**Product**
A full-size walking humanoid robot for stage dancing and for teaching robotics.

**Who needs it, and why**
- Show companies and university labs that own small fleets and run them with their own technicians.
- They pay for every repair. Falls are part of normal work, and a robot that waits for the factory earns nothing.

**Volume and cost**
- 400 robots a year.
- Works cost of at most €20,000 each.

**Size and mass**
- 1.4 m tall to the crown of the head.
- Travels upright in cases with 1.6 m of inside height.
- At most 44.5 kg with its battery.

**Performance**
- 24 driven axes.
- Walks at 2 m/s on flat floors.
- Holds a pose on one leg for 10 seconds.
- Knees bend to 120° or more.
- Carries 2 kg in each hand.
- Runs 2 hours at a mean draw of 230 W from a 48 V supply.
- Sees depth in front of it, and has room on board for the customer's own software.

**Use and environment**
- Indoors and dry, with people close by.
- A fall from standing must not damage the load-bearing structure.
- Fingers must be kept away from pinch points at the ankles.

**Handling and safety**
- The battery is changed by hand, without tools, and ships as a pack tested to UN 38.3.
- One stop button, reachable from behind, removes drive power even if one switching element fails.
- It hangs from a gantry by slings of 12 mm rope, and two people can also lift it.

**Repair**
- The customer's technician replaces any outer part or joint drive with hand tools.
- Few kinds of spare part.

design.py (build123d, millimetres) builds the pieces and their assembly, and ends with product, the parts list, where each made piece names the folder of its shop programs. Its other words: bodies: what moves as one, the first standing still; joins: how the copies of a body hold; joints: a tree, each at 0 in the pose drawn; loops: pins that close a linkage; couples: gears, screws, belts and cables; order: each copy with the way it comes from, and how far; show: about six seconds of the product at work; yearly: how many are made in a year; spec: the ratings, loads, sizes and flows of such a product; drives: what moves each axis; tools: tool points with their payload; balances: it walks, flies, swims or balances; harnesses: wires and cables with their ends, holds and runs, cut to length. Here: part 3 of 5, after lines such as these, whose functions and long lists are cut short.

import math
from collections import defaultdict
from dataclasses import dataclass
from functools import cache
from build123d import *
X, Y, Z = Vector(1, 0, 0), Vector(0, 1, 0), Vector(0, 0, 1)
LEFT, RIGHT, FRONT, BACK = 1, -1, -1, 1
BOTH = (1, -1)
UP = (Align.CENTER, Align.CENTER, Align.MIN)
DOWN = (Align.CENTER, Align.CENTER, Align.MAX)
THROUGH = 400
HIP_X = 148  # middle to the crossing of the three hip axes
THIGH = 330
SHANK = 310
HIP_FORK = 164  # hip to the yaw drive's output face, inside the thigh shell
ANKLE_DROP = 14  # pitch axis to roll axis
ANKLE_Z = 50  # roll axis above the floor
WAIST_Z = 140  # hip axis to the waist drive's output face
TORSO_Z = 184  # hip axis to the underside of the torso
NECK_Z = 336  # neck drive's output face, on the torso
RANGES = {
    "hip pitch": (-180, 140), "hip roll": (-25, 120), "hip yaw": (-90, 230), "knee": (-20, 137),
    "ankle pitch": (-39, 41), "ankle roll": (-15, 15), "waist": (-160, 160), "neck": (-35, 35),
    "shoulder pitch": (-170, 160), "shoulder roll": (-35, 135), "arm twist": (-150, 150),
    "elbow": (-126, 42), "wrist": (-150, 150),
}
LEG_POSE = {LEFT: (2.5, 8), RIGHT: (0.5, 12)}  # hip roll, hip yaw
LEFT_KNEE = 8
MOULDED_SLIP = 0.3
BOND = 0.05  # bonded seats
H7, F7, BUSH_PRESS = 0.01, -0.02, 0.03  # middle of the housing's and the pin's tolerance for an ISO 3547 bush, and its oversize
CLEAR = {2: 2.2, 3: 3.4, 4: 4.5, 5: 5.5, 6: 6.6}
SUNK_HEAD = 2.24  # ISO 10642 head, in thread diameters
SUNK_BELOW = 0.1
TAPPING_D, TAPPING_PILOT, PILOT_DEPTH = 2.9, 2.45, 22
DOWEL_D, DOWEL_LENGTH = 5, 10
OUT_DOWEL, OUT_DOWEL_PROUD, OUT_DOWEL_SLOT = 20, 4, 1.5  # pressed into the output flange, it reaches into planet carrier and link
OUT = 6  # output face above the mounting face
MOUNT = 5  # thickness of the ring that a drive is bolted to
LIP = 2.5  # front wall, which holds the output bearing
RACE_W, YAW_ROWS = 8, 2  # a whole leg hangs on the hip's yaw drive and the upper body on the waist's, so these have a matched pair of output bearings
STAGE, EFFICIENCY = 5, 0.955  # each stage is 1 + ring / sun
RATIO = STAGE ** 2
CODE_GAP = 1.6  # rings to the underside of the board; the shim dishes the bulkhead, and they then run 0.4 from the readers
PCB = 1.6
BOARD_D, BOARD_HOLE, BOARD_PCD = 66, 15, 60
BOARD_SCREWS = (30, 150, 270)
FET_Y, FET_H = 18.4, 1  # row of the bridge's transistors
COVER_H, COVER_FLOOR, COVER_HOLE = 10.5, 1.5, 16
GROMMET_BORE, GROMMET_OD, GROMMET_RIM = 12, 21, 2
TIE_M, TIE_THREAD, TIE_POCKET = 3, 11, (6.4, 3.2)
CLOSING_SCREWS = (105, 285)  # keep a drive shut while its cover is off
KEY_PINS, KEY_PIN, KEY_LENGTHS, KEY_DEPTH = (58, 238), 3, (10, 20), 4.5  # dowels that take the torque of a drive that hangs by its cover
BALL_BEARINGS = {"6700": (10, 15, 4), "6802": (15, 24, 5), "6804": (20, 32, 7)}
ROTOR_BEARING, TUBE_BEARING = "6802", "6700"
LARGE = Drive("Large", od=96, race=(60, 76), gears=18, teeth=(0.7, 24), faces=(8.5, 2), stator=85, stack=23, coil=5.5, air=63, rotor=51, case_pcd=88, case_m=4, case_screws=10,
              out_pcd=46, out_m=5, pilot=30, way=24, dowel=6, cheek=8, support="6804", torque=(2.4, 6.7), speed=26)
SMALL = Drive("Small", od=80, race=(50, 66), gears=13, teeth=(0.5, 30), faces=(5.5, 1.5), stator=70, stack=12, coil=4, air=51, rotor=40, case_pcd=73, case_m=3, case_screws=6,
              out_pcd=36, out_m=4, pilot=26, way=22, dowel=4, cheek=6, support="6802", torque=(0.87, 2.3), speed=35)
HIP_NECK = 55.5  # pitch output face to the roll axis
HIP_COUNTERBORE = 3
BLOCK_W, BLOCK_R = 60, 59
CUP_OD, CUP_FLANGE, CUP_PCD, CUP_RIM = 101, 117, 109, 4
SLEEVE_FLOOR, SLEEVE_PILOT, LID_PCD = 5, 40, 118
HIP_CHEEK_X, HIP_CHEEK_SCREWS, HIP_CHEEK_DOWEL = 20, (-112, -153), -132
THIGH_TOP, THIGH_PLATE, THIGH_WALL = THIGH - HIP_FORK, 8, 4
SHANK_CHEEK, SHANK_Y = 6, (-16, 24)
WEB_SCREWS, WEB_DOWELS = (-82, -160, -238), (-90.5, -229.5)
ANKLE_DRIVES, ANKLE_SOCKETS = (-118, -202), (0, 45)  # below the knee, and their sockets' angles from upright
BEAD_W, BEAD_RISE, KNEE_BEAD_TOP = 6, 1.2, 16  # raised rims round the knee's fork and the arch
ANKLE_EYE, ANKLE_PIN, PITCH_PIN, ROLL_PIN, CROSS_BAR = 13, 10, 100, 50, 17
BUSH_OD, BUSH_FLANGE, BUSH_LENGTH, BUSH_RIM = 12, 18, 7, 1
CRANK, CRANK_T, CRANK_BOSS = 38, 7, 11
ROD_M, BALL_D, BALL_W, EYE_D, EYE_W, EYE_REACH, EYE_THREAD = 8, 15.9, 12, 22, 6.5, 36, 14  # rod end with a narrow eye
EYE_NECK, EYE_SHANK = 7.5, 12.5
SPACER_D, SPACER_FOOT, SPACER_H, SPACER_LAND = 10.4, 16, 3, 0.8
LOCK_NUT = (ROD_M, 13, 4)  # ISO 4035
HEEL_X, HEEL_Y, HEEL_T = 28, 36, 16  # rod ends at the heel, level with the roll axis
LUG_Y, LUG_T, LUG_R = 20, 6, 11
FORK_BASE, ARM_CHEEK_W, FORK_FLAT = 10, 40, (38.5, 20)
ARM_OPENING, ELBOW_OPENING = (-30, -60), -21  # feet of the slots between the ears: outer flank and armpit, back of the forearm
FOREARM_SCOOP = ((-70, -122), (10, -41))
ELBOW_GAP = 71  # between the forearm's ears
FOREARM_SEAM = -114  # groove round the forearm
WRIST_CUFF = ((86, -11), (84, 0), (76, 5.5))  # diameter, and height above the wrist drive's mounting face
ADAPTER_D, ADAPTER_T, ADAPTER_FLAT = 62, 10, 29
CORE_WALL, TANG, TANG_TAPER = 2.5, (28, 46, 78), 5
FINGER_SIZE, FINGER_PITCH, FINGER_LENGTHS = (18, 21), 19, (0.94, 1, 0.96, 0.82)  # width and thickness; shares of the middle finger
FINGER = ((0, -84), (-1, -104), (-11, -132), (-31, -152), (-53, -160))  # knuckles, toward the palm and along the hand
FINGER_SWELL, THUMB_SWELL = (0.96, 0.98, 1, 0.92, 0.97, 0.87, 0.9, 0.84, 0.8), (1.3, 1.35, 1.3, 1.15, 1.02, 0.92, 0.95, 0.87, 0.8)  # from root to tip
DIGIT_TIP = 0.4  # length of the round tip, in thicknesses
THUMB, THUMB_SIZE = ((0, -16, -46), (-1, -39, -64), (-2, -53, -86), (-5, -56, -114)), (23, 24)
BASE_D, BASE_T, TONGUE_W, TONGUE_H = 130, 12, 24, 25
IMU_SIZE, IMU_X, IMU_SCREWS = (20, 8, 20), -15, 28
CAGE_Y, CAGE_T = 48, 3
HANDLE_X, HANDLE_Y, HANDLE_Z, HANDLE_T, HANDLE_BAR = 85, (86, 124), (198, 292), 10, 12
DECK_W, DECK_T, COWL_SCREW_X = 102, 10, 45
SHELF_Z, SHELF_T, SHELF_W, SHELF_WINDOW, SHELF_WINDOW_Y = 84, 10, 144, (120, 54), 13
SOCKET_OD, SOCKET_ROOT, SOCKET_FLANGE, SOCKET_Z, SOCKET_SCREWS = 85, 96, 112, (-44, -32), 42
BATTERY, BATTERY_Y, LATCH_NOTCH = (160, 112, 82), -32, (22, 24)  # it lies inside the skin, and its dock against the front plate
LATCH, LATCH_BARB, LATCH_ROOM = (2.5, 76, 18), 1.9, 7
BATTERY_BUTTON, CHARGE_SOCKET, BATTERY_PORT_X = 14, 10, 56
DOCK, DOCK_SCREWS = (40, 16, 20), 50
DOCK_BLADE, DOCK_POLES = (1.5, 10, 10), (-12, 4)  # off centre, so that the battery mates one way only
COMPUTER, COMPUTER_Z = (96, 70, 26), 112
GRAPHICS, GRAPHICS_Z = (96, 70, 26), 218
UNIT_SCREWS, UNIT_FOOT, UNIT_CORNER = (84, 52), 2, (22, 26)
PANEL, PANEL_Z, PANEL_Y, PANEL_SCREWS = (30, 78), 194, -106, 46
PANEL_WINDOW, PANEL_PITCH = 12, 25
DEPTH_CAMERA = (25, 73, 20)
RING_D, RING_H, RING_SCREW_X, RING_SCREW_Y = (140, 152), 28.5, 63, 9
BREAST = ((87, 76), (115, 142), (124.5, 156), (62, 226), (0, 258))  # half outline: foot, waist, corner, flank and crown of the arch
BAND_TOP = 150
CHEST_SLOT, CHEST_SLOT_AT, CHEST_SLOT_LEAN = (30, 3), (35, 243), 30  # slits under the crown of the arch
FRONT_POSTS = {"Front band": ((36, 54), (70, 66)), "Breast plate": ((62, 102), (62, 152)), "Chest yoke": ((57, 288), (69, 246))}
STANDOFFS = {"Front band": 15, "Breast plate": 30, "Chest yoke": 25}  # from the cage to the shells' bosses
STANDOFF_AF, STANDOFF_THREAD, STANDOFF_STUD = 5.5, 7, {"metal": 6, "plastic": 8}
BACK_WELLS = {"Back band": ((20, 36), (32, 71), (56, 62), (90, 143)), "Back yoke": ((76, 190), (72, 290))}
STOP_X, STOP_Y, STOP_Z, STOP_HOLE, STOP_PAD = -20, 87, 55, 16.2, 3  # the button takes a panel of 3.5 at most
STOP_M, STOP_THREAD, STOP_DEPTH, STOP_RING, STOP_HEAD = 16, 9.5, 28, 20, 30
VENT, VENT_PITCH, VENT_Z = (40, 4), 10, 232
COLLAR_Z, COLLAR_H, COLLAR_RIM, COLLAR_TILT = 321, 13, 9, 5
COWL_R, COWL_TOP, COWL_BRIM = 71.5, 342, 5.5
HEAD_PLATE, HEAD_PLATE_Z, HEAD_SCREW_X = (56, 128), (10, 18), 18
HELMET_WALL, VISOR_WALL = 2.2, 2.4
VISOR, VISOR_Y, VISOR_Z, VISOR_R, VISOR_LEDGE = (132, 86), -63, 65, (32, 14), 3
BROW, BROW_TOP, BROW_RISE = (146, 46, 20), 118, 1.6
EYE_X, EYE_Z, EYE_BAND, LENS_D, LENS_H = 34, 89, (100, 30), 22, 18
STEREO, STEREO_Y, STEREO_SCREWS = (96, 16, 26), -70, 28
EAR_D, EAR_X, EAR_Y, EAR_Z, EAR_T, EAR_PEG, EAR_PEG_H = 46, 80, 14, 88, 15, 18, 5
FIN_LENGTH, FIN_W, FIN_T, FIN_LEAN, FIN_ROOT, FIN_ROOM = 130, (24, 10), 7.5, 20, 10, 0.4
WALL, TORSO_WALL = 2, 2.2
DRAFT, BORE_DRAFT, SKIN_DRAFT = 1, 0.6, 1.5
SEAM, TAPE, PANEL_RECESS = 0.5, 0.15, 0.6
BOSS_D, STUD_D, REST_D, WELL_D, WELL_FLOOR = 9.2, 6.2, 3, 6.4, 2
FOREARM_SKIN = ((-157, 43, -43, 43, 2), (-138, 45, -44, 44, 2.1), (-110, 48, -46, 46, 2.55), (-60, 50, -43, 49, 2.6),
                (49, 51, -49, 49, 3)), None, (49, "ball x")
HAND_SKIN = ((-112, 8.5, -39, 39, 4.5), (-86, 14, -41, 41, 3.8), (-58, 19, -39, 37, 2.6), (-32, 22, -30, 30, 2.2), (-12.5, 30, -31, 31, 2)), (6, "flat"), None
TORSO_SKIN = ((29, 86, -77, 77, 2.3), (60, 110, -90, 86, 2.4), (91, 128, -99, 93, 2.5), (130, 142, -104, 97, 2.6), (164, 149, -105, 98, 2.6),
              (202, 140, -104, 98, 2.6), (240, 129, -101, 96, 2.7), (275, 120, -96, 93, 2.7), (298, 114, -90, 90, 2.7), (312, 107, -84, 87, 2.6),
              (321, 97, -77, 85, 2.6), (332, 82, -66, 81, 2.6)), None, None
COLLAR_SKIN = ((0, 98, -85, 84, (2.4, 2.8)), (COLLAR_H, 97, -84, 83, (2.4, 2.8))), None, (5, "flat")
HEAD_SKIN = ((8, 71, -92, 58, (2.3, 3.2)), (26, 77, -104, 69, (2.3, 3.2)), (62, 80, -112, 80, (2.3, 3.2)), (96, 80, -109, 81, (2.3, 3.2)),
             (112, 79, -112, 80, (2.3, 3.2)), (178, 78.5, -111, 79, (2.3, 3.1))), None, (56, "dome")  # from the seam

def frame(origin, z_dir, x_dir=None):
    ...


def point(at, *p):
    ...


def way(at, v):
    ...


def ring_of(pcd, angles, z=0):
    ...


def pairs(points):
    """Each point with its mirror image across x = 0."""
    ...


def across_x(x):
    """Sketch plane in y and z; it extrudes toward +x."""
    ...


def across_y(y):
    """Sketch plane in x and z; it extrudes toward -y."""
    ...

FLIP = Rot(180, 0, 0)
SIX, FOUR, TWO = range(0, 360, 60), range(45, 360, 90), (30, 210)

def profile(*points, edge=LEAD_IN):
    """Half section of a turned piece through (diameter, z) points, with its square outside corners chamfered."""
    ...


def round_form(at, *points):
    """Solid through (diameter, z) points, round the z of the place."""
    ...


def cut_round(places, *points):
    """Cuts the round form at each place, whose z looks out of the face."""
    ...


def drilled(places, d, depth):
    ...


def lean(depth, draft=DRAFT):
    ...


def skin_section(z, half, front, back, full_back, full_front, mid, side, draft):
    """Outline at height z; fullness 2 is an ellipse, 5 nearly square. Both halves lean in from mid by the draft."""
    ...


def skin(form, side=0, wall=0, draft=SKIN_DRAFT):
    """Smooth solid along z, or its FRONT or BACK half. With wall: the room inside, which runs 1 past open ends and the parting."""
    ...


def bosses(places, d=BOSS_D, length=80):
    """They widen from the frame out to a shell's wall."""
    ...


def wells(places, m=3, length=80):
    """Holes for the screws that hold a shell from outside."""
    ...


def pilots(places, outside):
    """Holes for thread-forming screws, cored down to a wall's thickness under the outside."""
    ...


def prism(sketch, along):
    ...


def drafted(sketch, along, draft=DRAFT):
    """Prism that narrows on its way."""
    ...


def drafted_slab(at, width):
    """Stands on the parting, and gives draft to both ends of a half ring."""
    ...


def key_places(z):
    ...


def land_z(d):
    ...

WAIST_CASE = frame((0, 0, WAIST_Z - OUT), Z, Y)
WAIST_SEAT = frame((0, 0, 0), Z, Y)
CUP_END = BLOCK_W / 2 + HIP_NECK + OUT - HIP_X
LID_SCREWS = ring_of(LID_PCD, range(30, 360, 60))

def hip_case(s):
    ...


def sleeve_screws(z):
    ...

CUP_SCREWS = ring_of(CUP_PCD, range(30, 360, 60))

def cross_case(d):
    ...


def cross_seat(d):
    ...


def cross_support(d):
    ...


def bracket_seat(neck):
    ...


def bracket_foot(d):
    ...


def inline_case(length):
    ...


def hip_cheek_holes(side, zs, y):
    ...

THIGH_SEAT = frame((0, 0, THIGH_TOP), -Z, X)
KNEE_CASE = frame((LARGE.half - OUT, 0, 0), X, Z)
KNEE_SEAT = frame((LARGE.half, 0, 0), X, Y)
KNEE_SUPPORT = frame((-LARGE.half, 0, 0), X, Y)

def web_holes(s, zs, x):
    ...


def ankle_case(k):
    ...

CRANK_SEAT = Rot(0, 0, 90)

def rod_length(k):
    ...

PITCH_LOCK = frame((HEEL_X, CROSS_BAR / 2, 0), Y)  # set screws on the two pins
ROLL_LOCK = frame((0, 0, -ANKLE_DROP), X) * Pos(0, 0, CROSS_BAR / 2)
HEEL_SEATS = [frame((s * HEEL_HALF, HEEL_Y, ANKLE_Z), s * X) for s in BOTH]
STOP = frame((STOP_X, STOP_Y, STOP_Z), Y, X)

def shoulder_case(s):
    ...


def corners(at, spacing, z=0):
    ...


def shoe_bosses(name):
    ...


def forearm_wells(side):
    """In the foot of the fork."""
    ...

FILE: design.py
def forearm_scoop(grow=0):
    """Between the ears: room for the elbow's cap, and for the folded upper arm."""
    with BuildSketch(across_x(-THROUGH / 2)) as scoop:
        Polygon((10, 70), (-70, 70), *((y, z - grow) for y, z in FOREARM_SCOOP), align=None)
    with BuildSketch(across_y(-100)) as gap:
        Rectangle(ELBOW_GAP + 2 * lean(100, BORE_DRAFT) - 1.4 * grow, THROUGH)
    return (prism(scoop, X * THROUGH) & drafted(gap, Y * 120, BORE_DRAFT)).solid()


def forearm_notch():
    """The back is closed up to the elbow's cap."""
    with BuildSketch(across_y(THROUGH / 2)) as notch:
        with Locations((0, ELBOW_OPENING)):
            RectangleRounded(ELBOW_GAP, THROUGH, 4, align=(Align.CENTER, Align.MIN))
    return prism(notch, -Y * THROUGH)


def make_forearm_shell(side):
    with BuildPart() as shell:
        add(skin(FOREARM_SKIN, side) - (forearm_scoop() if side == FRONT else forearm_notch()))
        inside = skin(FOREARM_SKIN, side, WALL).cut(*bosses(forearm_wells(side)))
        add(inside - forearm_scoop(1.4 * WALL) if side == FRONT else inside, mode=Mode.SUBTRACT)
        with Locations((0, 0, FOREARM_SEAM)):
            seam = Box(THROUGH, THROUGH, 3 * SEAM, mode=Mode.PRIVATE)
        add(seam - skin(FOREARM_SKIN, side, SEAM), mode=Mode.SUBTRACT)
        wells(forearm_wells(side))
    return shell.part


def make_wrist_cuff():
    """Dark ring over the end of the wrist drive; drawn on its mounting face."""
    (wide, foot), (middle, waist), (narrow, top) = WRIST_CUFF
    bore, mouth = SMALL.od + MOULDED_SLIP, SMALL.spigot + 1
    with BuildPart() as cuff:
        revolve(profile((bore + 2 * lean(-foot), foot), (wide, foot), (middle, waist), (narrow, top), (mouth, top), (mouth, top - WALL), (narrow - 2, top - WALL),
                        (bore - 2, 0), (bore, 0), edge=0), Axis.Z)
    return cuff.part


def hand_wells():
    return [frame((0, s * ADAPTER_FLAT, -ADAPTER_T / 2), s * Y) for s in BOTH]


HAND_Z = -ADAPTER_T - CORE_WALL


def tang(inset=0):
    """Blade of the hand's core."""
    with BuildSketch(Plane.XY.offset(-ADAPTER_T)) as root:
        SlotOverall(TANG[1] - 2 * inset, TANG[0] - 2 * inset, rotation=90)
    return drafted(root, -Z * (TANG[2] - inset), TANG_TAPER)


def hand_socket():
    slope = lean(ADAPTER_T, BORE_DRAFT)
    with BuildSketch() as mouth:
        Circle((ADAPTER_D + MOULDED_SLIP) / 2 + slope)
        Rectangle(THROUGH, 2 * (ADAPTER_FLAT + slope), mode=Mode.INTERSECT)
    return drafted(mouth, -Z * ADAPTER_T, BORE_DRAFT)


def make_hand_core():
    """Socket on the wrist adapter, with a hollow blade that carries the rubber hand"""
    bore = ADAPTER_D + MOULDED_SLIP
    with BuildPart() as core:
        with BuildSketch():
            Circle(bore / 2 + CORE_WALL)
            Rectangle(THROUGH, 2 * (ADAPTER_FLAT + CORE_WALL + 1), mode=Mode.INTERSECT)
        extrude(amount=HAND_Z, taper=2 * DRAFT)
        add(tang())
        add(hand_socket(), mode=Mode.SUBTRACT)
        add(tang(CORE_WALL), mode=Mode.SUBTRACT)
        wells(hand_wells())
    return core.part


def digit(knuckles, size, swell):
    """Finger through its knuckles, which swells at each joint and ends in a round tip."""
    path, (width, thick) = Edge.make_spline(knuckles), size
    tip = DIGIT_TIP * thick / path.length
    rows = [((1 - tip) * k / (len(swell) - 1), share) for k, share in enumerate(swell)]
    rows += [(1 - tip + tip * math.sin(math.radians(a)), swell[-1] * math.cos(math.radians(a))) for a in (30, 55, 75)]

    def ring(at, share):
        outline = skin_section(0, share * thick / 2, -share * width / 2, share * width / 2, 2.2, 2.2, 0, 0, 0)
        return outline.moved(frame(path @ at, path % at, (path % at).cross(Y)))

    return Solid.make_loft([ring(*row) for row in rows])


def digits():
    """Knuckles, size and swell of the thumb and the four fingers."""
    curl = Edge.make_spline([Vector(x, 0, z) for x, z in FINGER])
    fingers = [[curl @ (share * t / 4) + Y * (k - 1.5) * FINGER_PITCH for t in range(5)] for k, share in enumerate(FINGER_LENGTHS)]
    return [([Vector(p) for p in THUMB], THUMB_SIZE, THUMB_SWELL), *((knuckles, FINGER_SIZE, FINGER_SWELL) for knuckles in fingers)]


def make_hand(side):
    """Passive rubber hand, its fingers curled to carry a cloth or a handle"""
    with BuildPart() as hand:
        add(skin(HAND_SKIN, draft=0))
        for finger in digits():
            add(digit(*finger))
        add(tang(), mode=Mode.SUBTRACT)
        if side == RIGHT:
            mirror(about=Plane.YZ, mode=Mode.REPLACE)
    return hand.part


def front_posts(name):
    return [frame((x, -CAGE_Y - CAGE_T, z), -Y) for x, z in pairs(FRONT_POSTS[name])]


def front_bosses(name):
    return [at * Pos(0, 0, STANDOFFS[name]) for at in front_posts(name)]


def back_wells(name):
    return [frame((x, CAGE_Y + CAGE_T, z), Y) for x, z in pairs(BACK_WELLS[name])]


def breast_outline(grow):
    foot, waist, corner, flank, crown = BREAST
    with BuildSketch(across_y(5)) as outline:
        with BuildLine():
            Polyline((0, foot[1]), foot, waist, corner, flank)
            TangentArc(crown, flank, tangent=(1, 0))
            mirror(about=Plane.YZ)
        make_face()
        if grow:
            offset(amount=grow, kind=Kind.INTERSECTION)
    return prism(outline, -Y * THROUGH)


COLLAR_AT = Pos(0, 0, COLLAR_Z) * Rot(COLLAR_TILT, 0, 0)


def arm_holes():
    return [round_form(shoulder_case(s), (SOCKET_ROOT + 1, 80), (SOCKET_ROOT + 1, SOCKET_Z[0]), (0, SOCKET_Z[0])) for s in BOTH]


def stop_pad(inset=0):
    """Flat seat of the stop button, or with inset the room behind it."""
    d, top = STOP_HEAD + 3 - 2 * inset, -STOP_PAD * inset / WALL
    return round_form(STOP, (d, top), (d + 2 * lean(12), -12 - inset), (0, -12 - inset))


def make_torso_shell(name):
    """Breast plate, chest yoke, front band, back yoke or back band."""
    side, proud = FRONT if name in FRONT_POSTS else BACK, BEAD_RISE * (name == "Breast plate")
    posts = bosses(front_bosses(name), STUD_D) if side == FRONT else bosses(back_wells(name))
    outside, inside = skin(TORSO_SKIN, side, -proud), skin(TORSO_SKIN, side, TORSO_WALL - proud)
    with BuildPart() as shell:
        add(outside)
        if name == "Back band":  # the stop button stands between two bosses that take a blow on it to the cage
            add(stop_pad())
            inside = inside.fuse(stop_pad(WALL))
        add(inside.cut(*posts), mode=Mode.SUBTRACT)
        if name == "Breast plate":
            add(breast_outline(0), mode=Mode.INTERSECT)
            with BuildSketch(Plane.XZ):
                with Locations((0, PANEL_Z)):
                    SlotOverall(PANEL[1] + 2 * SEAM, PANEL[0] + 2 * SEAM, rotation=90)
                for s, middle in zip(BOTH, pairs([CHEST_SLOT_AT])):
                    with Locations(middle):
                        SlotOverall(*CHEST_SLOT, rotation=-s * CHEST_SLOT_LEAN)
            extrude(amount=THROUGH, mode=Mode.SUBTRACT)
        elif name.endswith("yoke"):
            split(bisect_by=Plane.XY.offset(BAND_TOP + SEAM))
            split(bisect_by=Plane(COLLAR_AT).offset(-SEAM), keep=Keep.BOTTOM)
            add(arm_holes(), mode=Mode.SUBTRACT)
        else:
            split(bisect_by=Plane.XY.offset(BAND_TOP), keep=Keep.BOTTOM)
        if name in ("Chest yoke", "Front band"):
            add(breast_outline(SEAM), mode=Mode.SUBTRACT)
        if name == "Back yoke":  # the computers' air leaves here; it enters round the waist
            with BuildSketch(Plane.XZ):
                with Locations((0, VENT_Z)), GridLocations(VENT[0] + VENT_PITCH, VENT_PITCH, 2, 7):
                    SlotOverall(*VENT)
                with Locations(*pairs([(HANDLE_X, sum(HANDLE_Z) / 2)])):  # the handles stand through it
                    RectangleRounded(HANDLE_T + 3 * SEAM, HANDLE_Z[1] - HANDLE_Z[0] + 3 * SEAM, 1)
            extrude(amount=-THROUGH, mode=Mode.SUBTRACT)
        if side == BACK:  # opening for the battery, with a finger notch at each latch
            with BuildSketch(Plane.XZ):
                with Locations((0, SHELF_Z + BATTERY[2] / 2)):
                    RectangleRounded(BATTERY[0] + 4, BATTERY[2] + 2, 4)
                    SlotOverall(BATTERY[0] + 2 * LATCH_NOTCH[0], LATCH_NOTCH[1])
            extrude(amount=-THROUGH, mode=Mode.SUBTRACT)
        if name == "Back band":
            drilled([STOP], STOP_HOLE, STOP_PAD)
        if side == FRONT:
            pilots(front_bosses(name), outside)
        else:
            wells(back_wells(name))
    return shell.part


def ring_wells():
    return [frame((RING_SCREW_X, s * RING_SCREW_Y, BASE_T / 2), X) for s in BOTH]


def ring_form(inset=0):
    (low, high), flare = RING_D, (RING_D[1] - RING_D[0]) / RING_H * inset
    return round_form(Rot(0, 0, 180), (low - 2 * inset - flare, -inset), (high - 2 * inset + flare, RING_H + inset), (0, RING_H + inset))


def make_waist_ring():
    """Left half; the right one is the same piece."""
    with BuildPart() as ring:
        add(ring_form())
        add(ring_form(WALL).cut(*bosses(ring_wells())), mode=Mode.SUBTRACT)
        add(drafted_slab(frame((0, 0, RING_H / 2), X, Z), RING_H - BOND), mode=Mode.INTERSECT)
        wells(ring_wells())
    return ring.part


def collar_face(inset, z):
    _, half, front, back, full = COLLAR_SKIN[0][-1]
    return Face(skin_section(z, half - inset, front + inset, back - inset, *full, 0, 0, 0))


def make_collar():
    """Raised rim round the neck; it stands on the yokes."""
    with BuildPart() as collar:
        add(skin(COLLAR_SKIN, draft=0))
        add(skin(COLLAR_SKIN, 0, WALL, draft=0), mode=Mode.SUBTRACT)
        extrude(collar_face(COLLAR_RIM, 0), amount=2 * COLLAR_H, dir=Z, mode=Mode.SUBTRACT)
    return collar.part


def cowl_wells():
    return [Pos(s * COWL_SCREW_X, 0, NECK_Z - 1) for s in BOTH]


def cowl_dome(inset=0):
    with BuildPart(mode=Mode.PRIVATE) as dome:
        with Locations((0, 0, COWL_TOP - inset)):
            Cone(COWL_R + lean(40, 2 * DRAFT) - inset, COWL_R - inset, 40, align=DOWN)
        fillet(dome.edges().group_by(Axis.Z)[-1], 7 - inset)
    return dome.part


def make_neck_cowl():
    """Dome over the neck deck; the collar is bonded to its brim."""
    brim = COLLAR_H - 2 * WALL - BOND
    with BuildPart() as cowl:
        add(cowl_dome())
        split(bisect_by=Plane(COLLAR_AT).offset(brim))
        add(Solid.extrude(collar_face(COWL_BRIM, brim), Z * WALL).moved(COLLAR_AT))
        add(cowl_dome(WALL).cut(*bosses(cowl_wells())), mode=Mode.SUBTRACT)
        drilled([Pos(0, 0, COWL_TOP)], SMALL.flange + 4, WALL)
        wells(cowl_wells())
    return cowl.part


def panel_screws():
    return [frame((s * PANEL_SCREWS / 2, -CAGE_Y - CAGE_T, PANEL_Z), -Y) for s in BOTH]

def panel_hood(inset=0):
    """It has the panel's size at its face, and widens toward the cage."""
    foot = -CAGE_Y - CAGE_T
    depth = foot - PANEL_Y + 1 - inset
    grow = 2 * (lean(depth, BORE_DRAFT) - inset)
    with BuildSketch(across_y(foot)) as outline:
        with Locations((0, PANEL_Z)):
            SlotOverall(PANEL[1] + grow, PANEL[0] + grow, rotation=90)
    return drafted(outline, -Y * depth, BORE_DRAFT)


def make_sensor_panel():
    """Dark upright panel with three windows; it holds the depth camera and stands on the cage."""
    with BuildPart() as panel:
        add(panel_hood())
        fillet(panel.edges().group_by(Axis.Y)[0], 1.2)
        with BuildSketch(across_y(-CAGE_Y - CAGE_T)):
            with Locations((0, PANEL_Z)):
                SlotCenterToCenter(PANEL_SCREWS, 12)
        extrude(amount=UNIT_FOOT)
        add(panel_hood(WALL), mode=Mode.SUBTRACT)
        drilled([frame((0, PANEL_Y - 1, PANEL_Z + k * PANEL_PITCH), -Y) for k in (-1, 0, 1)], PANEL_WINDOW, WALL)
        drilled([at * FLIP for at in panel_screws()], CLEAR[3], UNIT_FOOT)
    return panel.part


HELMET_AT = Pos(0, EAR_Y, 0)  # the halves part through the ears


def helmet_skin(side, wall=0):
    return skin(HEAD_SKIN, side, wall).moved(HELMET_AT)


def helmet_wells(side):
    return [frame((s * HEAD_SCREW_X, side * HEAD_PLATE[1] / 2, sum(HEAD_PLATE_Z) / 2), side * Y) for s in BOTH]


def ear_seat(s):
    """z looks out of the helmet, x runs up the fin."""
    return Pos(s * EAR_X, EAR_Y, EAR_Z) * Rot(-FIN_LEAN, 0, 0) * frame((0, 0, 0), s * X, Z)


def ear_holes():
    return [round_form(ear_seat(s), (EAR_PEG + MOULDED_SLIP, 60), (EAR_PEG + MOULDED_SLIP, -10), (0, -10)) for s in BOTH]


def visor_outline(grow, y):
    with BuildSketch(across_y(y)) as outline:
        with Locations((0, VISOR_Z)):
            Rectangle(VISOR[0] + 2 * grow, VISOR[1] + 2 * grow)
        for end, radius in zip((0, -1), VISOR_R):
            fillet(outline.vertices().group_by(Axis.Y)[end], radius + grow)
    return drafted(outline, -Y * 80, BORE_DRAFT)


def make_helmet(side):
    with BuildPart() as helmet:
        add(helmet_skin(side))
        if side == FRONT:  # the brow's lip runs over the visor and down the temples
            with BuildSketch(Plane.XZ, mode=Mode.PRIVATE) as brow:
                with Locations((0, BROW_TOP)):
                    RectangleRounded(*BROW, align=(Align.CENTER, Align.MAX))
            add(helmet_skin(FRONT, -BROW_RISE) & drafted(brow, -Y * 120, BORE_DRAFT))
        add(helmet_skin(side, HELMET_WALL).cut(*bosses(helmet_wells(side))), mode=Mode.SUBTRACT)
        if side == FRONT:
            add(visor_outline(0, VISOR_Y / 2), mode=Mode.SUBTRACT)
        add(ear_holes(), mode=Mode.SUBTRACT)
        wells(helmet_wells(side))
    return helmet.part


def visor_bosses():
    return [frame((s * STEREO_SCREWS / 2, STEREO_Y, EYE_Z), -Y) for s in BOTH]


def make_visor():
    """Polished, tinted face, bonded behind the helmet's opening; a sunk band joins the eyes."""
    face = HELMET_WALL + TAPE
    with BuildPart() as visor:
        add(helmet_skin(FRONT, face) & visor_outline(VISOR_LEDGE, VISOR_Y))
        add(helmet_skin(FRONT, face + VISOR_WALL).cut(*bosses(visor_bosses(), STUD_D)), mode=Mode.SUBTRACT)
        with BuildSketch(Plane.XZ, mode=Mode.PRIVATE) as band:
            with Locations((0, EYE_Z)):
                SlotOverall(*EYE_BAND)
        add(prism(band, -Y * 120) - helmet_skin(FRONT, face + PANEL_RECESS), mode=Mode.SUBTRACT)
        drilled([frame((s * EYE_X, STEREO_Y, EYE_Z), Y) for s in BOTH], LENS_D + 1, 40)
        pilots(visor_bosses(), helmet_skin(FRONT, face + PANEL_RECESS))
    return visor.part


FIN_Z = EAR_T - WALL - FIN_T


def fin_outline(grow, z):
    with BuildSketch(Plane.XY.offset(z)) as blade:
        root, tip = FIN_W[0] / 2 + grow, FIN_W[1] / 2
        Polygon((FIN_ROOT, -root), (EAR_D, -root), (FIN_LENGTH, -tip), (FIN_LENGTH, tip), (EAR_D, root), (FIN_ROOT, root), align=None)
        fillet(blade.vertices().group_by(Axis.X)[-1], tip - 1)
    return blade


def fin_notch():
    """In the ear's rim, open toward the helmet."""
    depth = EAR_T - WALL
    return drafted(fin_outline(FIN_ROOM + lean(depth), 0), Z * depth)


def make_ear():
    """Cup with a hollow peg, which the helmet's halves close round."""
    roof, slope = EAR_T - WALL, 2 * lean(EAR_T)
    with BuildPart() as ear:
        revolve(profile((0, EAR_T), (EAR_D - 4, EAR_T), (EAR_D - slope, EAR_T - 3), (EAR_D, 0), (EAR_D - 2 * WALL, 0), (EAR_D - 2 * WALL - slope, roof - 1.5),
                        (EAR_D - 7, roof), (0, roof), edge=0), Axis.Z)
        add(fin_notch(), mode=Mode.SUBTRACT)
        revolve(profile((EAR_PEG + slope, roof), (EAR_PEG, -EAR_PEG_H), (EAR_PEG - 2.4, -EAR_PEG_H), (EAR_PEG - 2.4 - slope, roof), edge=0), Axis.Z)
    return ear.part


def make_fin():
    """Soft, so that it bends in a fall."""
    with BuildPart() as fin:
        add(drafted(fin_outline(0, FIN_Z), Z * FIN_T, 3 * DRAFT))
        chamfer(fin.edges().group_by(Axis.Z)[-1], 1.5)
    return fin.part


# ---------------------------------------------------------------- Standard parts and bought units

SCREW_STANDARDS = {"Cap": "ISO4762 M", "Sunk": "ISO10642 M", "Button": "ISO7380 M", "Set": "ISO4026 M", "Tapping": "TAPPING "}
CAP_HEAD = {2: 3.8, 3: 5.5, 4: 7, 5: 8.5, 6: 10}


def make_screw(kind, m, length):
    head = {"Cap": [(m, 0), (CAP_HEAD.get(m), 0), (CAP_HEAD.get(m), m)],
            "Sunk": [(m, (1 - SUNK_HEAD) * m / 2), (SUNK_HEAD * m, 0)],
            "Button": [(m, 0), (1.9 * m, 0), (1.9 * m, 0.1 * m), (m, 0.55 * m)],
            "Set": [(m, 0)],
            "Tapping": [(m, 0), (5.5, 0), (5.5, 1.4), (3.6, 2.4)]}[kind]
    top = head[-1][1]
    with BuildPart() as screw:
        revolve(profile((0, -length), (m, -length), *head, (0, top), edge=0), Axis.Z)
        with BuildSketch(Plane.XY.offset(top)):
            RegularPolygon({"Cap": 0.4, "Set": 0.25}.get(kind, 0.32) * m, 6, major_radius=False)
        extrude(amount=-0.4 * m, mode=Mode.SUBTRACT)
    return screw.part


def make_pin(d, length):
    with BuildPart() as pin:
        revolve(profile((0, 0), (d, 0), (d, length), (0, length)), Axis.Z)
    return pin.part


def make_nut(m, across, height):
    with BuildPart() as nut:
        with BuildSketch():
            RegularPolygon(across / 2, 6, major_radius=False)
            Circle(m / 2, mode=Mode.SUBTRACT)
        extrude(amount=height)
    return nut.part


def make_standoff(length, into):
    """Its stud points down from z = 0, into metal or plastic."""
    with BuildPart() as standoff:
        with BuildSketch():
            RegularPolygon(STANDOFF_AF / 2, 6, major_radius=False)
        extrude(amount=length)
        Cylinder((3 if into == "metal" else TAPPING_D) / 2, STANDOFF_STUD[into], align=DOWN)
        drilled([Pos(0, 0, length)], 3, STANDOFF_THREAD)
    return standoff.part


def make_bush():
    """The bore is drawn as fitted."""
    bore, outside = ANKLE_PIN + 0.03, BUSH_OD + H7 + BUSH_PRESS
    with BuildPart() as bush:
        revolve(profile((bore, BUSH_RIM), (BUSH_FLANGE, BUSH_RIM), (BUSH_FLANGE, 0), (outside, 0), (outside, BUSH_RIM - BUSH_LENGTH),
                        (bore, BUSH_RIM - BUSH_LENGTH), edge=0.2), Axis.Z)
    return bush.part


def make_grommet():
    low, high = -GROMMET_RIM, COVER_FLOOR + GROMMET_RIM
    with BuildPart() as grommet:
        revolve(profile((GROMMET_BORE, low), (GROMMET_OD, low), (GROMMET_OD, 0), (COVER_HOLE, 0), (COVER_HOLE, COVER_FLOOR), (GROMMET_OD, COVER_FLOOR),
                        (GROMMET_OD, high), (GROMMET_BORE, high), edge=0.6), Axis.Z)
    return grommet.part


def make_rod_end():
    """The bore runs along y, the shank down z."""
    with BuildPart() as end:
        Cylinder(EYE_D / 2, EYE_W, rotation=(90, 0, 0))
        revolve(profile((0, -EYE_REACH), (EYE_SHANK, -EYE_REACH), (EYE_SHANK, EYE_THREAD + 1 - EYE_REACH), (EYE_NECK, EYE_THREAD + 5 - EYE_REACH),
                        (EYE_NECK, -EYE_D / 2 - 1), (EYE_W - 0.5, 1 - EYE_D / 2), (0, 1 - EYE_D / 2), edge=0), Axis.Z)
        with BuildSketch(Plane.XY.offset(-EYE_REACH)):
            RegularPolygon(LOCK_NUT[1] / 2, 6, major_radius=False)
        extrude(amount=5)
        drilled([Pos(0, 0, -EYE_REACH) * FLIP], ROD_M, EYE_THREAD)
        Sphere(BALL_D / 2 + 0.03, rotation=(90, 0, 0), mode=Mode.SUBTRACT)
    return end.part


def make_rod_ball():
    with BuildPart() as ball:
        Sphere(BALL_D / 2)
        Cylinder(BALL_D, BALL_W, mode=Mode.INTERSECT)
        Cylinder(ROD_M / 2, BALL_W, mode=Mode.SUBTRACT)
    return ball.part


def make_battery():
    """Slides in from the back; two latch arms catch behind the back plate, and are pinched at their ends to let go."""
    (width, depth, height), (thick, length, wide) = BATTERY, LATCH
    back = BATTERY_Y + depth
    with BuildPart() as battery:
        with BuildSketch(across_y(back)):
            RectangleRounded(width, height, 4, align=(Align.CENTER, Align.MIN))
        extrude(amount=depth)
        chamfer(battery.edges().group_by(Axis.Y)[-1], 3)
        with BuildSketch(across_y(back)):  # finger grip
            with Locations((0, height / 2)):
                SlotOverall(width / 2, 20)
        extrude(amount=12, mode=Mode.SUBTRACT)
        drilled([frame((BATTERY_PORT_X, back, height / 2), Y)], BATTERY_BUTTON, 1)  # sunk power button
        drilled([frame((-BATTERY_PORT_X, back, height / 2), Y)], CHARGE_SOCKET, 10)
        for s in BOTH:
            with Locations((s * width / 2, back / 2, height / 2)):
                Box(2 * LATCH_ROOM, back, wide + 4, mode=Mode.SUBTRACT)
            with BuildSketch(Plane.XY.offset(height / 2)):
                arm = [(-thick, length), (-thick, -1), (0, -1), (0, CAGE_Y - 10), (LATCH_BARB, CAGE_Y - 1.1), (LATCH_BARB, CAGE_Y - 0.1), (0, CAGE_Y - 0.1), (0, length)]
                Polygon(*[(s * (width / 2 + x), y) for x, y in arm][::s], align=None)
            extrude(amount=wide / 2, both=True)
        with Locations(*((x, BATTERY_Y + DOCK_BLADE[1] / 2, DOCK[2] / 2) for x in DOCK_POLES)):
            Box(*DOCK_BLADE, mode=Mode.SUBTRACT)
    return battery.part


PLUG_NOSES = {"RJ45": (12, 6.8, 13), "USB-C": (8.6, 2.8, 6.5), "Micro-Fit 1x2": (7.2, 4.2, 6), "JST GH 3": (5.2, 4.4, 3), "JST GH 4": (6.4, 4.4, 3), "JST GH 12": (16.5, 4.4, 3)}
UNIT_SOCKETS = {
    "Computer": {"RJ45": frame((-COMPUTER[0] / 2, 12, 14), -X, Y), "Micro-Fit 1x2": frame((-30, COMPUTER[1] / 2, 14), Y, X),
                 "JST GH 12": frame((-20, COMPUTER[1] / 2, 13), Y, Z), "JST GH 3": frame((22, COMPUTER[1] / 2, 13), Y, X),
                 "JST GH 4": frame((-19, -COMPUTER[1] / 2, 13), -Y, X)},
    "Battery dock": {"JST GH 3": frame((15, 0, DOCK[2]), Z, X)},
    "Graphics module": {"RJ45": frame((GRAPHICS[0] / 2, -14, 14), X, Y), "USB-C": frame((-GRAPHICS[0] / 2, -14, 14), -X, Y),
                        "Micro-Fit 1x2": frame((28, 27, GRAPHICS[2]), Z, X), "JST GH 4": frame((0, 25, GRAPHICS[2]), Z, X)},
    "Inertial sensor": {"JST GH 4": frame((0, 0, IMU_SIZE[2]), Z, X)},
    "Depth camera": {"USB-C": frame((0, -26, -DEPTH_CAMERA[2]), -Z, X)},
    "Stereo camera": {"JST GH 4": frame((0, 0, -STEREO[1]), -Z, X)},
}


def sockets(unit):
    for plug, mouth in UNIT_SOCKETS.get(unit, {}).items():
        with Locations(mouth):
            Box(*PLUG_NOSES[plug], align=DOWN, mode=Mode.SUBTRACT)


def make_footed_unit(name, size, span):
    """Small case with two screw feet."""
    with BuildPart() as unit:
        Box(*size, align=UP)
        with BuildSketch():
            SlotCenterToCenter(span, 7)
            with GridLocations(span, 0, 2, 1):
                Circle(CLEAR[3] / 2, mode=Mode.SUBTRACT)
        extrude(amount=WELL_FLOOR)
        sockets(name)
    return unit.part


def make_battery_dock():
    with BuildPart() as dock:
        add(make_footed_unit("Battery dock", DOCK, DOCK_SCREWS))
        with Locations(*((x, (DOCK[1] + DOCK_BLADE[1]) / 2, DOCK[2] / 2) for x in DOCK_POLES)):
            Box(*DOCK_BLADE)
    return dock.part


def make_computer(name, size):
    """Cased board with its fan; it stands on two rails."""
    with BuildPart() as unit:
        Box(*size, align=UP)
        with Locations(*corners(Location(), size[:2], UNIT_FOOT)):
            Box(*UNIT_CORNER, size[2], align=UP, mode=Mode.SUBTRACT)
        Box(size[0] - UNIT_CORNER[0], size[1], 1, align=UP, mode=Mode.SUBTRACT)
        with BuildSketch(Plane.XY.offset(size[2])):
            with PolarLocations(12, 7):
                SlotOverall(13, 4, rotation=30)
        extrude(amount=-8, mode=Mode.SUBTRACT)
        drilled(corners(Location(), UNIT_SCREWS, UNIT_FOOT), CLEAR[3], UNIT_FOOT)
        sockets(name)
    return unit.part


def make_depth_camera():
    with BuildPart() as camera:
        with BuildSketch():
            SlotOverall(DEPTH_CAMERA[1], DEPTH_CAMERA[0], rotation=90)
        extrude(amount=-DEPTH_CAMERA[2])
        with GridLocations(0, PANEL_PITCH, 1, 3):
            Cylinder(PANEL_WINDOW / 2 - 0.5, 1.5, align=UP)
        sockets("Depth camera")
    return camera.part


def make_stereo_camera():
    width, depth, height = STEREO
    with BuildPart() as camera:
        with BuildSketch():
            SlotOverall(width, height)
        extrude(amount=-depth)
        with GridLocations(2 * EYE_X, 0, 2, 1):
            Cylinder(LENS_D / 2, LENS_H, align=UP)
        cut_round([Pos(s * EYE_X, 0, LENS_H) for s in BOTH], (LENS_D - 4, 0), (LENS_D - 12, -3), (0, -2))
        drilled([Pos(s * STEREO_SCREWS / 2, 0, 0) for s in BOTH], CLEAR[3], depth)
        sockets("Stereo camera")
    return camera.part


def make_stop_button():
    with BuildPart() as button:
        revolve(profile((0, 27), (STOP_HEAD - 12, 27), (STOP_HEAD - 3, 24), (STOP_HEAD, 20), (STOP_HEAD, 13), (13, 13), (13, 5), (STOP_RING, 5), (STOP_RING, 0),
                        (STOP_M, 0), (STOP_M, -STOP_THREAD), (0, -STOP_THREAD)), Axis.Z)
    return button.part


def make_stop_contacts():
    with BuildPart() as contacts:
        with BuildSketch(Plane.XY.offset(-STOP_DEPTH)):
            RectangleRounded(STOP_RING, STOP_RING, 2)
        extrude(amount=STOP_DEPTH - STOP_THREAD)
    return contacts.part


# ---------------------------------------------------------------- Copies, bodies, joints and the order of assembly

PLACES, BODIES = defaultdict(list), defaultdict(list, pelvis=[])
JOINS, JOINTS, COUPLES, LOOPS, DRIVES, TOOLS, ORDER, HARNESSES = [], [], [], [], [], [], [], []
FRAMES, UNITS, POSE, SCREWS = {}, {}, {}, {}


def copy_of(piece, body, at):
    PLACES[piece].append(at)
    BODIES[body].append(latest(piece))
    return latest(piece)


def latest(piece):
    return f"{piece}-{len(PLACES[piece])}"


def bring(names, source, travel, steps=ORDER):
    steps.append({"put": list(names), "from": tuple(source), "travel": travel})


def put(piece, body, at, source=Z, travel=40, steps=ORDER):
    """One copy, which comes from the given side of its own frame."""
    name = copy_of(piece, body, at)
    bring([name], way(at, source), travel, steps)
    return name


def group(name, steps, source, travel, into=ORDER):
    into.append({"group": name, "steps": steps})
    bring(["@" + name], source, travel, into)


def join(a, b, how):
    JOINS.append([a, b, how])
    return a


def screws(kind, m, length, body, at, places, lift=0, steps=ORDER, well=2):
    """Screws at the places in the frame; lift is the thickness under their heads.
    Machine screws are of class 10.9 or better and go in with medium thread locker; those that hold plastic have a dry nylon patch instead."""
    piece = f"{kind} screw {'' if kind == 'Tapping' else 'M'}{m}x{length}"
    SCREWS[piece] = (kind, m, length)
    sides = defaultdict(list)
    for place in places:
        seat = at * place * Pos(0, 0, lift - SUNK_BELOW * (kind == "Sunk"))
        sides[tuple(round(v, 6) for v in way(seat, Z))].append(copy_of(piece, body, seat))
    for source, names in sides.items():
        bring(names, source, length + well, steps)
    return names[-1]


def cover_screws(body, at, places, steps=ORDER):
    return screws("Button", 3, 8, body, at, places, WELL_FLOOR, steps, well=45)


def dowels(body, host, at, places, steps=ORDER):
    for place in places:
        join(put("Dowel", body, at * place * Pos(0, 0, -DOWEL_LENGTH / 2), Z, 12, steps), host, "press")


def hinge(name, parent, child, at, axis, angle=None):
    joint = {"name": name, "type": "hinge", "on": parent, "moves": child, "at": tuple(at.position), "axis": tuple(way(at, axis))}
    if angle is not None:
        POSE[name] = angle
        joint["range"] = [round(end - angle, 2) for end in RANGES[name.removeprefix("left ").removeprefix("right ")]]
    JOINTS.append(joint)
    FRAMES[child] = at


def ball_bearing(number, outer_body, inner_body, at, source, steps):
    rings = [copy_of(f"Bearing {number} outer ring", outer_body, at), copy_of(f"Bearing {number} inner ring", inner_body, at)]
    bring(rings, way(at, source), 20, steps)
    return rings


def drive(name, d, fixed, case, moving, seat, journal=False, hung=False, grommet=False, rows=1, travel=90, steps=ORDER):
    """Builds a drive aside and bolts it to its link. case is its mounting face, seat its output face on the next link.
    With two rows of output bearing, gears and motor lie deeper by one."""
    mount, face, deeper = case, seat * Pos(0, 0, -OUT), Pos(0, 0, (1 - rows) * RACE_W)
    case, out = mount * deeper, face * deeper
    rotor, middle, size, front = f"{name} rotor", f"{name} first stage", d.name, d.name if rows == 1 else "Yaw"
    gearbox, spindle, motor, lid = [], [], [], []

    housing = put(f"{front} gear housing", fixed, mount, steps=gearbox)
    for at in key_places(d.z_gears + KEY_DEPTH) * hung:
        join(put("Short key pin", fixed, case * at * FLIP, Z, 12, gearbox), housing, "press")
    join(put(f"{size} seal", fixed, mount, Z, 10, gearbox), housing, "press")
    for row in (Pos(0, 0, -k * RACE_W) for k in range(rows)):
        rollers = [copy_of(f"{size} roller bearing outer ring", fixed, mount * row), copy_of(f"{size} roller bearing inner ring", moving, face * row)]
        bring(rollers, way(case, -Z), 40, gearbox)
    join(put(f"{size} ring gear", fixed, case, -Z, 30, gearbox), housing, "press")
    carrier = put(f"{front} planet carrier", moving, face, -Z, 50, gearbox)
    flange = put(f"{size} output flange", moving, face, Z, 20, gearbox)
    pins = [copy_of(f"{size} output dowel", moving, face * at) for at in ring_of(d.out_pcd, TWO, OUT + OUT_DOWEL_PROUD - OUT_DOWEL)]
    bring(pins, way(face, Z), OUT_DOWEL, gearbox)
    for pin in pins:
        join(pin, flange, "press")
    tube = join(put(f"{size} wire tube", moving, out, -Z, 40, gearbox), carrier, "glue")
    stage = put(f"{size} first stage", middle, case, -Z, 70, gearbox)
    put(f"{size} shim", fixed, case, -Z, 20, gearbox)

    bulkhead = put(f"{size} bulkhead", fixed, case, steps=spindle)
    width = BALL_BEARINGS[ROTOR_BEARING][2]
    bearings = [ball_bearing(ROTOR_BEARING, fixed, rotor, case * Pos(0, 0, d.z_hub + z), -Z, spindle) for z in (width, 0)]
    shaft = put(f"{size} rotor shaft", rotor, case, -Z, 40, spindle)
    for outer, inner in bearings:
        join(outer, bulkhead, "glue")
        join(inner, shaft, "press")
    sun = join(put(f"{size} sun gear", rotor, case, Z, 30, spindle), shaft, "press")
    cup = join(copy_of(f"{size} rotor cup", rotor, case), shaft, "press")
    magnets = join(copy_of(f"{size} magnet ring", rotor, case), cup, "glue")
    bell = [{"put": [cup]}]
    bring([magnets], way(case, Z), 35, bell)
    group(f"{name} rotor", bell, way(case, -Z), 35, spindle)
    group(f"{name} spindle", spindle, way(case, -Z), 70, gearbox)
    for ring, host in zip(ball_bearing(TUBE_BEARING, rotor, moving, case * Pos(0, 0, d.z_code), -Z, gearbox), (shaft, tube)):
        join(ring, host, "glue")

    can = put(f"{size} motor housing", fixed, case, steps=motor)
    stator = join(put(f"{size} stator", fixed, case, Z, 50, motor), can, "glue")
    for at in key_places(d.z_board + 1 + KEY_DEPTH) * hung:
        join(put("Long key pin", fixed, case * at * FLIP, Z, 12, motor), can, "press")
    group(f"{name} motor", motor, way(case, -Z), 50, gearbox)
    screws("Cap", TIE_M, 50 if d is LARGE else 35, fixed, case, [p * FLIP for p in ring_of(d.tie_pcd, CLOSING_SCREWS, d.z_board + 1)], steps=gearbox)
    join(put("Rotor encoder ring", rotor, case * Pos(0, 0, d.z_board + CODE_GAP), -Z, 15, gearbox), cup, "glue")
    join(put("Output encoder ring", moving, out * Pos(0, 0, d.z_board + CODE_GAP), -Z, 15, gearbox), tube, "glue")
    board = join(put("Driver board", fixed, case * Pos(0, 0, d.z_board) * FLIP, Z, 20, gearbox), stator, "solder")
    screws("Cap", 2, 4, fixed, case, [p * FLIP for p in ring_of(BOARD_PCD, BOARD_SCREWS, d.z_board)], PCB, gearbox)
    cover = put(f"{size} {'journal' if journal else 'rear'} cover", fixed, case, steps=lid)
    join(put("Gap pad", fixed, case * Pos(0, FET_Y, land_z(d)), Z, 10, lid), cover, "glue")
    if grommet:
        put("Grommet", fixed, case * Pos(0, 0, d.z_back), -Z, 10, lid)
    group(f"{name} cover", lid, way(case, -Z), 20, gearbox)
    ties = [p * FLIP for p in ring_of(d.tie_pcd, FOUR, d.z_back)]
    if hung:
        group(f"{name} drive", gearbox, way(case, Z), travel, steps)
        last = screws("Cap", TIE_M, 55, fixed, case, ties, FORK_BASE, steps)
    else:
        screws("Cap", TIE_M, 55 if d is LARGE else 40, fixed, case, ties, -TIE_POCKET[1], gearbox)
        group(f"{name} drive", gearbox, way(case, -Z), travel, steps)
        last = screws("Sunk", d.case_m, 12, fixed, mount, ring_of(d.case_pcd, d.case_angles), MOUNT, steps)

    axis = next(j["axis"] for j in JOINTS if j["name"] == name)
    for body, slower, pair in ((middle, name, [stage, carrier]), (rotor, middle, [sun, stage])):
        JOINTS.append({"name": body, "type": "hinge", "on": fixed, "moves": body, "at": tuple(case.position), "axis": axis})
        COUPLES.append({"follows": body, "drive": slower, "ratio": STAGE, "between": pair, "unit": True})
    rated, peak = (round(t * RATIO * EFFICIENCY, 1) for t in d.torque)
    DRIVES.append({"joint": name, "by": [stator, magnets], "rated": rated, "peak": peak, "speed": round(math.degrees(d.speed)), "brake": False})
    UNITS[name] = {"size": d, "case": case, "board": board, "last": last}


def output_screws(d, body, seat, thick, kind="Sunk", steps=ORDER):
    length = next(n for n in (16, 20, 22, 25, 30, 35) if n >= thick + OUT + LIP + d.out_m)
    return screws(kind, d.out_m, length, body, seat, ring_of(d.out_pcd, SIX), thick, steps)


def supported_cheek(piece, body, at, d, seat, host, steps):
    """A fork's second cheek with its ball bearing pressed in. The bearing slides on its journal, so the cheek comes off by hand."""
    cheek = put(piece, body, at, steps=steps)
    outer, _ = ball_bearing(d.support, body, host, at * seat * FLIP, -Z, steps)
    join(outer, cheek, "press")
    return cheek


def root(error, low, high):
    """Where the error changes its sign."""
    for _ in range(50):
        mid = (low + high) / 2
        low, high = (mid, high) if error(mid) * error(low) > 0 else (low, mid)
    return mid


def leg_frames(pelvis, s, knee):
    """Bracket, fork, thigh, shank, cross and foot, and the ankle's angles that keep the sole level."""
    roll, yaw = LEG_POSE[s]
    bracket = pelvis * Pos(s * HIP_X, 0, 0) * Rot(-knee / 2, 0, 0)
    fork = bracket * Rot(0, -s * roll, 0)
    thigh = fork * Rot(0, 0, s * yaw) * Pos(0, 0, -THIGH)
    shank = thigh * Rot(knee, 0, 0)
    up = way(shank.inverse(), Z)
    pitch, tilt = math.degrees(math.atan2(-up.Y, up.Z)), math.degrees(math.asin(up.X))
    cross = shank * Pos(0, 0, -SHANK) * Rot(pitch, 0, 0)
    foot = cross * Pos(0, 0, -ANKLE_DROP) * Rot(0, tilt, 0) * Pos(0, 0, -ANKLE_Z)
    return bracket, fork, thigh, shank, cross, foot, pitch, tilt


PELVIS = Pos(0, 0, -leg_frames(Location(), LEFT, LEFT_KNEE)[5].position.Z)
KNEE_POSE = {LEFT: LEFT_KNEE, RIGHT: root(lambda knee: leg_frames(PELVIS, RIGHT, knee)[5].position.Z, 0, 30)}
TORSO = PELVIS * Pos(0, 0, TORSO_Z)
HEAD = TORSO * Pos(0, 0, NECK_Z)
SIDE, FACE = {LEFT: "left", RIGHT: "right"}, {BACK: "back", FRONT: "front"}
OUTWARD = {LEFT: Location(), RIGHT: Rot(0, 180, 0)}


def build_pelvis():
    put("Pelvis block", "pelvis", PELVIS)
    for s in BOTH:
        name, link, case, steps = f"{SIDE[s]} hip pitch", f"{SIDE[s]} hip", PELVIS * hip_case(s), []
        bracket = leg_frames(PELVIS, s, KNEE_POSE[s])[0]
        hinge(name, "pelvis", link, bracket, X, -KNEE_POSE[s] / 2)
        put("Pelvis cup", "pelvis", case, steps=steps)
        drive(name, LARGE, "pelvis", case, link, bracket * OUTWARD[s] * bracket_seat(HIP_NECK), steps=steps)
        group(f"{SIDE[s]} pelvis cup", steps, s * X, 40)
        screws("Cap", 4, 12, "pelvis", case, CUP_SCREWS, CUP_END + CUP_RIM)
    floor, steps = BLOCK_R + SLEEVE_FLOOR, []
    put("Waist sleeve", "pelvis", PELVIS)
    screws("Sunk", 5, 12, "pelvis", PELVIS, sleeve_screws(floor))
    hinge("waist", "pelvis", "torso", TORSO, Z, 0)
    put("Waist lid", "pelvis", PELVIS * WAIST_CASE, steps=steps)
    drive("waist", SMALL, "pelvis", PELVIS * WAIST_CASE, "torso", PELVIS * Pos(0, 0, WAIST_Z) * WAIST_SEAT, grommet=True, rows=YAW_ROWS, steps=steps)
    group("waist unit", steps, Z, 80)
    screws("Sunk", 3, 10, "pelvis", PELVIS * WAIST_CASE, LID_SCREWS, MOUNT)


def build_leg(s):
    side, (roll, yaw) = SIDE[s], LEG_POSE[s]
    bracket, fork, thigh, shank, cross, foot, pitch, tilt = leg_frames(PELVIS, s, KNEE_POSE[s])
    bracket *= OUTWARD[s]
    hip_body, fork_body, thigh_body, shank_body, cross_body, foot_body = (f"{side} {n}" for n in ("hip", "hip fork", "thigh", "shank", "ankle", "foot"))
    FRAMES[hip_body] = bracket
    hinge(f"{side} hip roll", hip_body, fork_body, fork, -s * Y, roll)
    hinge(f"{side} hip yaw", fork_body, thigh_body, thigh * Pos(0, 0, THIGH_TOP), s * Z, yaw)
    hinge(f"{side} knee", thigh_body, shank_body, shank, X, KNEE_POSE[s])
    hinge(f"{side} ankle pitch", shank_body, cross_body, cross, X, pitch)
    hinge(f"{side} ankle roll", cross_body, foot_body, foot * Pos(0, 0, ANKLE_Z), Y, tilt)
    FRAMES[thigh_body], FRAMES[foot_body] = thigh, foot

    put("Hip bracket", hip_body, bracket, X, 20)
    output_screws(LARGE, hip_body, bracket * bracket_seat(HIP_NECK), bracket_foot(LARGE) - HIP_COUNTERBORE, "Button")
    drive(f"{side} hip roll", LARGE, hip_body, bracket * cross_case(LARGE), fork_body, fork * cross_seat(LARGE), journal=True)

    steps, cheek = [], []
    cup = put("Yaw cup", fork_body, fork, steps=steps)
    dowels(fork_body, cup, fork, [at for k in BOTH for at in hip_cheek_holes(k, [HIP_CHEEK_DOWEL], LARGE.half)], steps)
    drive(f"{side} hip yaw", SMALL, fork_body, fork * inline_case(HIP_FORK), thigh_body, thigh * THIGH_SEAT, rows=YAW_ROWS, steps=steps)
    put("Hip front cheek", fork_body, fork, -Y, 20, steps)
    screws("Sunk", 4, 14, fork_body, fork, hip_cheek_holes(FRONT, HIP_CHEEK_SCREWS, LARGE.half), LARGE.cheek, steps)
    group(f"{side} hip fork", steps, way(fork, -Y), 110)
    output_screws(LARGE, fork_body, fork * cross_seat(LARGE), LARGE.cheek)
    supported_cheek("Hip rear cheek", fork_body, fork, LARGE, cross_support(LARGE), hip_body, cheek)
    group(f"{side} hip cheek", cheek, way(fork, Y), 20)
    screws("Sunk", 4, 14, fork_body, fork, hip_cheek_holes(BACK, HIP_CHEEK_SCREWS, LARGE.half), LARGE.cheek)

    put("Thigh frame", thigh_body, thigh, -Z, 20)
    steps = []
    output_screws(SMALL, thigh_body, thigh * THIGH_SEAT, THIGH_PLATE, "Cap", steps)
    ORDER.append({"put": steps[0]["put"], "path": [tuple(way(thigh, -Z) * 27), tuple(way(thigh, -X) * 60)]})  # through the channel's open side
    drive(f"{side} knee", LARGE, thigh_body, thigh * KNEE_CASE, shank_body, shank * KNEE_SEAT, journal=True)

    steps, cranks = [], []
    web = put("Shank web", shank_body, shank, steps=steps)
    dowels(shank_body, web, shank, [at for k in BOTH for at in web_holes(k, WEB_DOWELS, LARGE.half)], steps)
    for k, level in enumerate(("upper", "lower")):
        hub, heel = shank * frame((0, SHANK_Y[1] + 1, ANKLE_DRIVES[k]), Y, BOTH[k] * X), foot * HEEL_SEATS[k]
        reach = SPACER_H + BALL_W / 2
        turn = root(lambda a: (point(hub * Rot(0, 0, a), CRANK, 0, CRANK_BOSS + reach) - point(heel, 0, 0, reach)).length - rod_length(k), -45, 45)
        name, crank = f"{side} {level} crank", hub * Rot(0, 0, turn)
        hinge(name, shank_body, name, crank, Z)
        drive(name, SMALL, shank_body, shank * ankle_case(k), name, crank * CRANK_SEAT, grommet=True, steps=steps)
        # A differential: both cranks turn for either axis, which so has twice the torque that is listed here for one motor
        axis, other, lever = (("pitch", "roll", HEEL_Y), ("roll", "pitch", HEEL_X))[k]
        unit, gain = DRIVES[-1], lever / CRANK
        unit |= {"joint": f"{side} ankle {axis}", "with": f"{side} ankle {other}", "rated": int(unit["rated"] * gain),
                 "peak": int(unit["peak"] * gain), "speed": int(unit["speed"] / gain)}
        put("Crank", name, crank, Z, 20, steps)
        output_screws(SMALL, name, crank * CRANK_SEAT, CRANK_T, steps=steps)
        cranks.append((name, f"{side} {level} rod", crank * Pos(CRANK, 0, CRANK_BOSS), heel))
    cheek = []
    plate = put("Shank output cheek", shank_body, shank, steps=cheek)
    join(put("Ankle bush", shank_body, shank * frame((LARGE.half, 0, -SHANK), -X), Z, 10, cheek), plate, "press")
    group(f"{side} output cheek", cheek, way(shank, X), 20, steps)
    screws("Sunk", 5, 16, shank_body, shank, web_holes(1, WEB_SCREWS, LARGE.half), SHANK_CHEEK, steps)
    group(f"{side} shank", steps, way(shank, X), 100)
    output_screws(LARGE, shank_body, shank * KNEE_SEAT, SHANK_CHEEK)
    cheek = []
    plate = supported_cheek("Shank support cheek", shank_body, shank, LARGE, KNEE_SUPPORT, thigh_body, cheek)
    join(put("Ankle bush", shank_body, shank * frame((-LARGE.half, 0, -SHANK), X), Z, 10, cheek), plate, "press")
    group(f"{side} support cheek", cheek, way(shank, -X), 20)
    screws("Sunk", 5, 16, shank_body, shank, web_holes(-1, WEB_SCREWS, LARGE.half), SHANK_CHEEK)

    steps = []
    plate = put("Foot plate", foot_body, foot, steps=steps)
    for k in BOTH:
        join(put("Ankle bush", foot_body, foot * frame((0, k * LUG_Y, ANKLE_Z), -k * Y), Z, 10, steps), plate, "press")
    put("Ankle cross", cross_body, cross, Z, 40, steps)
    put("Roll pin", cross_body, cross * frame((0, ROLL_PIN / 2, -ANKLE_DROP), -Y), Z, 60, steps)
    sunk = 3 - (CROSS_BAR - ANKLE_PIN) / 2
    screws("Set", 3, 3, cross_body, cross, [ROLL_LOCK], sunk, steps)
    for name, source in (("Instep cover", -Y), ("Toe cap", Z), ("Heel cap", Z)):
        put(name, foot_body, foot, source, 120, steps)
        screws("Tapping", TAPPING_D, 9.5, foot_body, foot, [at * FLIP for at in shoe_bosses(name)], WELL_FLOOR, steps)
    join(put("Sole", foot_body, foot, -Z, 10, steps), plate, "glue")
    group(f"{side} foot", steps, way(shank, -Y), 120)
    put("Pitch pin", cross_body, cross * frame((-s * PITCH_PIN / 2, 0, 0), s * X), Z, 110)
    screws("Set", 3, 3, cross_body, cross, [PITCH_LOCK], sunk)
    for k, (crank_body, body, top, heel) in enumerate(cranks):
        build_rod(k, body, (crank_body, top), (foot_body, heel))


def build_rod(k, body, upper, lower):
    """Rod with a ball end on the crank and one on the heel post; their screws are tightened to 22 N m."""
    seats = (upper, lower)
    balls = [seat * Pos(0, 0, SPACER_H + BALL_W / 2) for _, seat in seats]
    along = (balls[0].position - balls[1].position).normalized()
    steps = []
    put(("Long rod", "Short rod")[k], body, frame((balls[0].position + balls[1].position) / 2, along), steps=steps)
    for (host, seat), ball, s in zip(seats, balls, BOTH):
        eye = frame(ball.position, s * along, way(seat, Z).cross(along))
        put("Lock nut", body, eye * Pos(0, 0, -EYE_REACH - LOCK_NUT[2]), Z, 20, steps)
        bring([copy_of("Rod end", body, eye), copy_of("Rod end ball", host, ball)], s * along, 20, steps)
    put("Ball spacer", upper[0], upper[1], Z, 10)
    group(body, steps, (2 * way(upper[1], Z) + along).normalized(), 40)  # down over the heel cap
    put("Ball spacer", lower[0], lower[1], way(lower[1].inverse(), way(upper[1], Z)), 30)
    put("Ball spacer", lower[0], lower[1] * Pos(0, 0, 2 * SPACER_H + BALL_W) * FLIP, -Z, 10)
    screws("Button", ROD_M, 25, upper[0], upper[1], [Location()], SPACER_H + BALL_W)
    screws("Button", ROD_M, 30, lower[0], lower[1], [Location()], 2 * SPACER_H + BALL_W)
    JOINTS.append({"name": body, "type": "ball", "on": upper[0], "moves": body, "at": tuple(balls[0].position), "axis": tuple(along)})
    LOOPS.append({"type": "ball", "between": [body, lower[0]], "at": tuple(balls[1].position), "axis": tuple(along)})
